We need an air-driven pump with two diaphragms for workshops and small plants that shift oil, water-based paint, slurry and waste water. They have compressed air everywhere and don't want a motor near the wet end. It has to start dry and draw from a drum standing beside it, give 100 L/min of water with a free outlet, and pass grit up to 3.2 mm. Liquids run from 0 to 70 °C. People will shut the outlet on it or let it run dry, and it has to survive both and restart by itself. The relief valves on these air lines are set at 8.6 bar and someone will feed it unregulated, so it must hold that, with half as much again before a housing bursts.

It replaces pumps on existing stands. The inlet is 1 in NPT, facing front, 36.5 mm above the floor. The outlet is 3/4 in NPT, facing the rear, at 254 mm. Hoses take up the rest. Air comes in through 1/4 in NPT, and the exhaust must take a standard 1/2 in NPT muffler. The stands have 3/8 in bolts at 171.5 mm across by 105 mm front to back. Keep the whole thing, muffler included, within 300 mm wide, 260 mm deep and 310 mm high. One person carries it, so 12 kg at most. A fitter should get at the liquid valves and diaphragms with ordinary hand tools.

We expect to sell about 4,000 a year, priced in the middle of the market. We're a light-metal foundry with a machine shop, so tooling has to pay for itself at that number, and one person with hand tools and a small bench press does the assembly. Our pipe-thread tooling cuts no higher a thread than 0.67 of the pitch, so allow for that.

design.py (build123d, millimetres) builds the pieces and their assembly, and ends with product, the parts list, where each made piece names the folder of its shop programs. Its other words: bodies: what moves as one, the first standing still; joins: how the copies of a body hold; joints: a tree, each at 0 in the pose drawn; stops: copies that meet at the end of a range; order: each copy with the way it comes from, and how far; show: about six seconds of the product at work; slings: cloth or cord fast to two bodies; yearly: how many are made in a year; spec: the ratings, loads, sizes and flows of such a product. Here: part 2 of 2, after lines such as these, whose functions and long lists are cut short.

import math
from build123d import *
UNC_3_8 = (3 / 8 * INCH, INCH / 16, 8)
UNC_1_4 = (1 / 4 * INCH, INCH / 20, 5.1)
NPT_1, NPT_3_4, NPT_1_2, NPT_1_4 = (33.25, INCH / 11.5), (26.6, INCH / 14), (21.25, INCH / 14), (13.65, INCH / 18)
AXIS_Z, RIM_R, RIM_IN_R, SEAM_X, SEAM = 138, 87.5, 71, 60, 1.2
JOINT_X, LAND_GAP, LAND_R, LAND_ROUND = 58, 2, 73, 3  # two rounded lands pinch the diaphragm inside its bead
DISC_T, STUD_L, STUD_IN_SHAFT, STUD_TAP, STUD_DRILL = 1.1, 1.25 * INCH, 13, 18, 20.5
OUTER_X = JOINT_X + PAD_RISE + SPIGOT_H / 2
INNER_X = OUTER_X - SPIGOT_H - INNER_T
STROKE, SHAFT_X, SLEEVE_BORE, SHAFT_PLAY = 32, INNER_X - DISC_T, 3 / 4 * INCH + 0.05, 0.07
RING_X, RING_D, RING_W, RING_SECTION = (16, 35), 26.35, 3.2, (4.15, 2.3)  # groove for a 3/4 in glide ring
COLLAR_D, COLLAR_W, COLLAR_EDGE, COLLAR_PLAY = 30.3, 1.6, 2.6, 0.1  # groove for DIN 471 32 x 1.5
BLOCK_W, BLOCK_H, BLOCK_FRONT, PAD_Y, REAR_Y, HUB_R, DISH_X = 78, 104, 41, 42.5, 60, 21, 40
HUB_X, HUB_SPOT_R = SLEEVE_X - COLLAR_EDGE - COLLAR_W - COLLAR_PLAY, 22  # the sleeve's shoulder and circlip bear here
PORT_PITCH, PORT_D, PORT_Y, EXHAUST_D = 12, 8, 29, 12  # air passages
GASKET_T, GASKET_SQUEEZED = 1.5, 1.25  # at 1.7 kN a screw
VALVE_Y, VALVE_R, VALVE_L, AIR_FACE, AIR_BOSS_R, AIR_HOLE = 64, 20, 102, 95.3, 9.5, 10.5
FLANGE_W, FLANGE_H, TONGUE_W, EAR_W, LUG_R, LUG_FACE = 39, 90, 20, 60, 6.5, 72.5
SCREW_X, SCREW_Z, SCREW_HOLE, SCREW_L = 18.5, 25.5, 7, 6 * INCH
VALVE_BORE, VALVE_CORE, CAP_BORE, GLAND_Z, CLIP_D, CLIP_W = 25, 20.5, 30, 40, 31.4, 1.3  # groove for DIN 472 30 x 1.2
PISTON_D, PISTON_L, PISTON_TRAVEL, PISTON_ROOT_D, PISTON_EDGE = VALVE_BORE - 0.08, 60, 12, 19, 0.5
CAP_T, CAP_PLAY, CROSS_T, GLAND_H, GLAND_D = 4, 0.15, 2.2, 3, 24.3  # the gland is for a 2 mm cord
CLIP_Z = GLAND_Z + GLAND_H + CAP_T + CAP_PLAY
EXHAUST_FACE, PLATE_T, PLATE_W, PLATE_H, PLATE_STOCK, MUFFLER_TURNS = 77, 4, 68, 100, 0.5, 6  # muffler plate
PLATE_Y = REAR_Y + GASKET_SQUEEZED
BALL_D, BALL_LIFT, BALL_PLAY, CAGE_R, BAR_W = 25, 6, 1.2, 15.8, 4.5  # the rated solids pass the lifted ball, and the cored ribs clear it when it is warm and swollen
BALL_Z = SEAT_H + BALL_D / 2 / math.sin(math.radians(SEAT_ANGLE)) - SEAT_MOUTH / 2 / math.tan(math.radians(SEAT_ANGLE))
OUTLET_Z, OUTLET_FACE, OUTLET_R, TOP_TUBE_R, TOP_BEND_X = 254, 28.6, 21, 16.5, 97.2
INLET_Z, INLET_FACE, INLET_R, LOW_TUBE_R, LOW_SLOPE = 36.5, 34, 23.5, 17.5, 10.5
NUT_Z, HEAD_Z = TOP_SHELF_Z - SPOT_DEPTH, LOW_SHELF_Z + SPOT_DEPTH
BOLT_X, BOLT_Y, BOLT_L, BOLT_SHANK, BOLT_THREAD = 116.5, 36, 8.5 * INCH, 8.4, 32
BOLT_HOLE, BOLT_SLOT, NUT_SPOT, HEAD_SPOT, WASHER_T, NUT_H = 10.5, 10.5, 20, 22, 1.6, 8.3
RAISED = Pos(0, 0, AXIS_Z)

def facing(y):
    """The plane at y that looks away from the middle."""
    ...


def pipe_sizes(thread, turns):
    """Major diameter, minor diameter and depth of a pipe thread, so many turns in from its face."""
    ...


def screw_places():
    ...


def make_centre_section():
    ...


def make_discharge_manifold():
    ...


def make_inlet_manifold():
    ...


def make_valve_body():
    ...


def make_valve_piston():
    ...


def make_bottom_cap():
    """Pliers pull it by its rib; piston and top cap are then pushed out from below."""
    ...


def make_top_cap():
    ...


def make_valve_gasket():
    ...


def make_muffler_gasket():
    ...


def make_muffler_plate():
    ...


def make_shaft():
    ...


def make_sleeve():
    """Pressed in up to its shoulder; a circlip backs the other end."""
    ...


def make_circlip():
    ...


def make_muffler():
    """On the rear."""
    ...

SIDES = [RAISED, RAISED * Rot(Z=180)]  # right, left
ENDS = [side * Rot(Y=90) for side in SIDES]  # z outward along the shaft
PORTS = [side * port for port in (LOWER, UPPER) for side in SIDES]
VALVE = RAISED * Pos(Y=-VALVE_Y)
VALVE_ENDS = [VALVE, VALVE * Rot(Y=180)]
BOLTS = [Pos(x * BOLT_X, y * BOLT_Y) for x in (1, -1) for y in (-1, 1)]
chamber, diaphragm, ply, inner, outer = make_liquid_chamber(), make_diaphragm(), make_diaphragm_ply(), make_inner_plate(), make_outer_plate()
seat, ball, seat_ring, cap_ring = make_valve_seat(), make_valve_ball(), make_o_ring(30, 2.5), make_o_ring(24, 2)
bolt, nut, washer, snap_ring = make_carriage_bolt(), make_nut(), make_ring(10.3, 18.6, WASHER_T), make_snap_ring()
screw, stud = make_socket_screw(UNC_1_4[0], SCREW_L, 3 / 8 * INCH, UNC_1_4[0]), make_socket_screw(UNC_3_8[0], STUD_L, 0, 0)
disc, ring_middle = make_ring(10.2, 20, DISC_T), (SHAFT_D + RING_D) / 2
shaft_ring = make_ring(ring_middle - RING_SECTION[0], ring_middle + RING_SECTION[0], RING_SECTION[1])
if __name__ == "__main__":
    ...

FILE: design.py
    gasket_sink = (GASKET_T - GASKET_SQUEEZED) / 2

    assembly = Compound(children=[
        Location() * make_inlet_manifold(),  # Inlet manifold-1
        Location() * make_discharge_manifold(),  # Discharge manifold-1
        RAISED * make_centre_section(),  # Centre section-1
        *[side * chamber for side in SIDES],  # Liquid chamber
        ENDS[0] * make_sleeve(),  # Sleeve-1
        *[end * Pos(Z=x - RING_SECTION[1] / 2) * shaft_ring for end in ENDS for x in RING_X],  # Shaft ring
        ENDS[0] * Pos(Z=HUB_X + COLLAR_PLAY) * make_circlip(),  # Sleeve circlip-1
        ENDS[0] * make_shaft(),  # Shaft-1
        *[end * Pos(Z=SHAFT_X - STUD_IN_SHAFT + STUD_L) * stud for end in ENDS],  # Stud
        *[end * Pos(Z=SHAFT_X) * disc for end in ENDS],  # Disc spring
        *[end * Pos(Z=INNER_X) * inner for end in ENDS],  # Inner plate
        *[end * Pos(Z=JOINT_X) * diaphragm for end in ENDS],  # Diaphragm
        *[end * Pos(Z=JOINT_X) * ply for end in ENDS],  # Diaphragm ply
        *[end * Pos(Z=OUTER_X) * outer for end in ENDS],  # Outer plate
        *[port * seat for port in PORTS],  # Valve seat
        *[port * Pos(Z=1) * seat_ring for port in PORTS],  # Seat O-ring
        *[port * Pos(Z=BALL_Z) * ball for port in PORTS],  # Valve ball
        VALVE * make_valve_body(),  # Valve body-1
        VALVE * Pos(Z=-PISTON_TRAVEL / 2) * make_valve_piston(),  # Valve piston-1
        VALVE_ENDS[0] * Pos(Z=GLAND_Z) * make_top_cap(),  # Top cap-1
        VALVE_ENDS[1] * Pos(Z=GLAND_Z) * make_bottom_cap(),  # Bottom cap-1
        *[end * Pos(Z=GLAND_Z + GLAND_H / 2) * cap_ring for end in VALVE_ENDS],  # Cap O-ring
        *[end * Pos(Z=CLIP_Z) * Rot(Z=180) * snap_ring for end in VALVE_ENDS],  # Snap ring
        RAISED * facing(gasket_sink - PAD_Y).location * make_valve_gasket(),  # Valve gasket-1
        RAISED * facing(REAR_Y - gasket_sink).location * make_muffler_gasket(),  # Muffler gasket-1
        RAISED * facing(PLATE_Y).location * make_muffler_plate(),  # Muffler plate-1
        RAISED * facing(EXHAUST_FACE).location * make_muffler(),  # Muffler-1
        *[RAISED * facing(-LUG_FACE).location * place * screw for place in screw_places()],  # Valve screw
        *[place * Pos(Z=HEAD_Z) * bolt for place in BOLTS],  # Manifold bolt
        *[place * Pos(Z=NUT_Z) * washer for place in BOLTS],  # Washer
        *[place * Pos(Z=NUT_Z + WASHER_T) * nut for place in BOLTS],  # Nut
    ])

PAINT, RATED_BAR, SOLIDS = "#c4c6c8 paint", 8.6, 3.2
RIGHT, LEFT, REAR, FRONT, ABOVE, BELOW = [1, 0, 0], [-1, 0, 0], [0, 1, 0], [0, -1, 0], [0, 0, 1], [0, 0, -1]
BALLS = ["right inlet", "left inlet", "right outlet", "left outlet"]
SUPPLY, EXHAUST = [0, 3 - AIR_FACE, AXIS_Z], [0, EXHAUST_FACE - 3, AXIS_Z]
RIGHT_DISH, LEFT_DISH = ([side * (DISH_X + 3), -PORT_Y, AXIS_Z + side * PORT_PITCH] for side in (1, -1))
BALL_VALVE, SHAFT_ENDS = ("Valve ball", "Valve seat", "Seat O-ring"), ((1, RIGHT), (2, LEFT))


def made(folder, material, finish):
    return {"folder": folder, "material": material, "finish": finish}


def bought(name, material, finish, **more):
    return {"bought": name, "material": material, "finish": finish, **more}


def thread(size, male, z0, z1):
    return [{"male": male, "d": size[0], "pitch": size[1], "from": [0, 0, z0], "to": [0, 0, z1]}]


def pipe_thread(size, turns):
    """A male taper thread, turn by turn down from z = 0."""
    pitch = size[1]
    return [turn for n in range(turns) for turn in thread((pipe_sizes(size, n + 1)[0], pitch), True, -n * pitch, -(n + 1) * pitch)]


def copies(name, count):
    return [f"{name}-{n + 1}" for n in range(count)]


def slide(name, body, at, axis, *ends):
    """A joint that air or liquid moves."""
    return {"name": name, "type": "slide", "on": "housing", "moves": body, "at": at, "axis": axis, "range": list(ends), "holds_by": "load"}


def put(what, side, travel):
    return {"put": what, "from": side, "travel": travel}


def spot(place, z):
    return (place * Pos(Z=z)).position


def way(place, sign=1):
    return spot(place, sign) - place.position


def open_balls(*names):
    return {name: BALL_LIFT * (name in names) for name in BALLS}


OUT_RIGHT = {"air valve": 0, **open_balls("left inlet", "right outlet")}
OUT_LEFT = {"air valve": PISTON_TRAVEL, **open_balls("right inlet", "left outlet")}

product = {
    "name": "Air-operated double diaphragm pump, 1 in",
    "yearly": 4000,
    "pieces": {  # the A356 castings are heat treated to T6 before they are machined
        "Inlet manifold": made("inlet_manifold", "aluminium A356", PAINT),
        "Discharge manifold": made("discharge_manifold", "aluminium A356", PAINT),
        "Centre section": made("centre_section", "aluminium A356", PAINT),
        "Liquid chamber": made("liquid_chamber", "aluminium A356", PAINT),
        "Valve body": made("valve_body", "brass CC754S", PAINT),
        "Muffler plate": made("muffler_plate", "aluminium A380", PAINT),
        "Outer plate": made("outer_plate", "aluminium A356", "aluminium"),
        "Inner plate": made("inner_plate", "structural steel S355", "zinc steel"),
        "Diaphragm": made("diaphragm", "rubber NBR", "black rubber"),
        "Diaphragm ply": made("diaphragm_ply", "fabric", "white fabric"),
        "Shaft": made("shaft", "stainless steel 303", "stainless steel"),
        "Sleeve": made("sleeve", "phosphor bronze", "bronze"),
        "Valve seat": made("valve_seat", "aluminium 6061-T6", "aluminium"),
        "Valve ball": made("valve_ball", "rubber NBR", "black rubber"),
        "Valve piston": made("valve_piston", "aluminium 6061-T6", "dark grey anodised aluminium"),
        "Top cap": made("top_cap", "PA6-GF30", "#dcdcd8 plastic"),
        "Bottom cap": made("bottom_cap", "PA6-GF30", "#dcdcd8 plastic"),
        "Valve gasket": made("valve_gasket", "rubber NBR", "black rubber"),
        "Muffler gasket": made("muffler_gasket", "rubber NBR", "black rubber"),
        "Shaft ring": bought("glide ring seal 3/4 in, PTFE on an NBR energiser", "rubber NBR", "black rubber"),
        "Seat O-ring": bought("ORING 30x2.5", "rubber NBR", "black rubber"),
        "Cap O-ring": bought("ORING 24x2", "rubber NBR", "black rubber"),
        "Snap ring": bought("bore circlip DIN 472 30 x 1.2, groove 31.4 x 1.3", "stainless spring steel 301", "stainless steel", flexible=True),
        "Sleeve circlip": bought("shaft circlip DIN 471 32 x 1.5, groove 30.3 x 1.6", "stainless spring steel 301", "stainless steel", flexible=True),
        "Disc spring": bought("disc spring DIN 2093 A, 20 x 10.2 x 1.1, pressed flat", "stainless spring steel 301", "stainless steel"),
        "Stud": bought("socket set screw 3/8-16 x 1-1/4 with locking patches", "alloy steel 42CrMo4", "blackened steel",
                       threads=thread(UNC_3_8, True, 0, -STUD_L)),
        "Valve screw": bought("socket cap screw 1/4-20 x 6 with locking patch", "stainless steel 304", "stainless steel",
                              threads=thread(UNC_1_4, True, 32 - SCREW_L, -SCREW_L)),
        "Manifold bolt": bought("carriage bolt 3/8-16 x 8-1/2, grade 5", "bolt steel 23MnB4", "zinc steel",
                                threads=thread(UNC_3_8, True, BOLT_L - BOLT_THREAD, BOLT_L)),
        "Washer": bought("plain washer 3/8, type B narrow", "steel DC01", "zinc steel"),
        "Nut": bought("hexagon centre-lock nut 3/8-16", "bolt steel 23MnB4", "zinc steel", threads=thread(UNC_3_8, False, 0, NUT_H)),
        "Muffler": bought("exhaust muffler 1/2 NPT", "PP", "black plastic", threads=pipe_thread(NPT_1_2, MUFFLER_TURNS)),
    },
    "bodies": {
        "housing": ["Inlet manifold-1"],
        "shaft": ["Shaft-1", *(c for name in ("Stud", "Disc spring", "Inner plate", "Outer plate") for c in copies(name, 2))],
        "piston": ["Valve piston-1"],
        **{name: [f"Valve ball-{n + 1}"] for n, name in enumerate(BALLS)},
    },
    "joins": [["Sleeve-1", "Centre section-1", "press"], *([f"Diaphragm-{n}", f"Diaphragm ply-{n}", "overmould"] for n in (1, 2))],
    "joints": [
        slide("stroke", "shaft", RAISED.position, RIGHT, -STROKE / 2, STROKE / 2),
        slide("air valve", "piston", VALVE.position, ABOVE, 0, PISTON_TRAVEL),  # pilot air throws it at each end of the stroke
        *(slide(name, name, spot(port, BALL_Z), way(port), 0, BALL_LIFT) for name, port in zip(BALLS, PORTS)),
    ],
    "stops": [
        {"joint": "stroke", "at": -STROKE / 2, "between": ["Inner plate-1", "Sleeve-1"]},
        {"joint": "stroke", "at": STROKE / 2, "between": ["Inner plate-2", "Sleeve-1"]},
        {"joint": "air valve", "at": 0, "between": ["Valve piston-1", "Bottom cap-1"]},
        {"joint": "air valve", "at": PISTON_TRAVEL, "between": ["Valve piston-1", "Top cap-1"]},
        *({"joint": name, "at": 0, "between": [f"Valve ball-{n + 1}", f"Valve seat-{n + 1}"]} for n, name in enumerate(BALLS)),
        *({"joint": name, "at": BALL_LIFT, "between": [f"Valve ball-{n + 1}", cage]}
          for n, (name, cage) in enumerate(zip(BALLS, [*copies("Liquid chamber", 2), "Discharge manifold-1", "Discharge manifold-1"]))),
    ],

    "slings": [[copy, "housing", "shaft"] for copy in copies("Diaphragm", 2) + copies("Diaphragm ply", 2)],  # a fold that rolls, clamped at rim and centre

    # Until the bolts are tight, a clamp holds the chambers on, and the O-rings keep seats and balls in
    "order": [
        {"put": ["Inlet manifold-1"]},
        {"group": "body", "steps": [
            {"put": ["Centre section-1"]},
            {"group": "sleeve", "steps": [{"put": ["Sleeve-1"]}, put(["Shaft ring-1", "Shaft ring-2"], RIGHT, 40), put(["Shaft ring-3", "Shaft ring-4"], LEFT, 40)]},
            put(["@sleeve"], LEFT, 110),
            put(["Sleeve circlip-1"], RIGHT, 25),
            {"group": "valve", "steps": [
                {"put": ["Valve body-1"]},
                put(["Valve piston-1"], ABOVE, 95),
                {"group": "top cap", "steps": [{"put": ["Top cap-1"]}, put(["Cap O-ring-1"], BELOW, 30)]},
                put(["@top cap"], ABOVE, 40),
                put(["Snap ring-1"], ABOVE, 10),
                {"group": "bottom cap", "steps": [{"put": ["Bottom cap-1"]}, put(["Cap O-ring-2"], ABOVE, 15)]},
                put(["@bottom cap"], BELOW, 25),
                put(["Snap ring-2"], BELOW, 10)]},
            put(["Valve gasket-1"], FRONT, 55),
            put(["@valve"], FRONT, 55),
            put(["Muffler gasket-1"], REAR, 40),
            put(["Muffler plate-1"], REAR, 40),
            put(copies("Valve screw", 4), FRONT, 180),
            put(["Shaft-1"], RIGHT, 130),
            *({"group": f"diaphragm-{n}", "steps": [{"put": [f"Diaphragm ply-{n}"]}, put([f"Diaphragm-{n}"], side, 30)]} for n, side in SHAFT_ENDS),  # as moulded
            *(put([f"{name}-{n}"], side, 50) for n, side in SHAFT_ENDS for name in ("Stud", "Disc spring", "Inner plate", "@diaphragm", "Outer plate")),
            put(["Liquid chamber-1"], RIGHT, 50),  # only now: the outer plates are tightened against each other
            put(["Liquid chamber-2"], LEFT, 50),
            *(put([f"{name}-{n + 1}"], way(PORTS[n], -1), 35) for n in (0, 1) for name in BALL_VALVE)]},
        put(["@body"], ABOVE, 60),
        {"group": "discharge", "steps": [
            {"put": ["Discharge manifold-1"]},
            *(put([f"{name}-{n + 1}"], way(PORTS[n], -1), 35) for n in (2, 3) for name in BALL_VALVE)]},
        put(["@discharge"], ABOVE, 60),
        put(copies("Manifold bolt", 4), BELOW, 260),
        put(copies("Washer", 4), ABOVE, 50),
        put(copies("Nut", 4), ABOVE, 50),  # crosswise until the tongues bottom, then to 14 Nm over the lock's drag
        put(["Muffler-1"], REAR, 30),
    ],
    "spec": {
        "size": [267.5, None, 279.4],
        "grams": 9000,
        "mates": [["Inlet manifold-1", "1 NPT"], ["Discharge manifold-1", "3/4 NPT"], ["Valve body-1", "1/4 NPT"]],
        "loads": [{"in": copy, "bar": RATED_BAR}
                  for copy in ("Inlet manifold-1", "Discharge manifold-1", "Centre section-1", "Valve body-1", *copies("Liquid chamber", 2))]
                 + [{"joint": "stroke", "newtons": 9100}],  # full air pressure against the stop
        "flows": [
            {"of": "water", "bar": RATED_BAR, "in": [0, 3 - INLET_FACE, INLET_Z], "out": [0, OUTLET_FACE - 3, OUTLET_Z],
             "open": open_balls(*BALLS), "shut": open_balls(), "bore": SOLIDS},
            *({"of": "air", "bar": RATED_BAR, "in": start, "out": end, "open": {"air valve": at}, "shut": {"air valve": PISTON_TRAVEL - at}, "bore": 6}
              for start, end, at in ((SUPPLY, RIGHT_DISH, 0), (LEFT_DISH, EXHAUST, 0), (SUPPLY, LEFT_DISH, PISTON_TRAVEL), (RIGHT_DISH, EXHAUST, PISTON_TRAVEL))),
        ],
    },
    "show": [
        {"move": OUT_RIGHT, "seconds": 0.15},
        {"move": {"stroke": STROKE / 2}, "seconds": 0.55},
        *[{"move": OUT_LEFT, "seconds": 0.2},
          {"move": {"stroke": -STROKE / 2}, "seconds": 1.1},
          {"move": OUT_RIGHT, "seconds": 0.2},
          {"move": {"stroke": STROKE / 2}, "seconds": 1.1}] * 2,
    ],
}
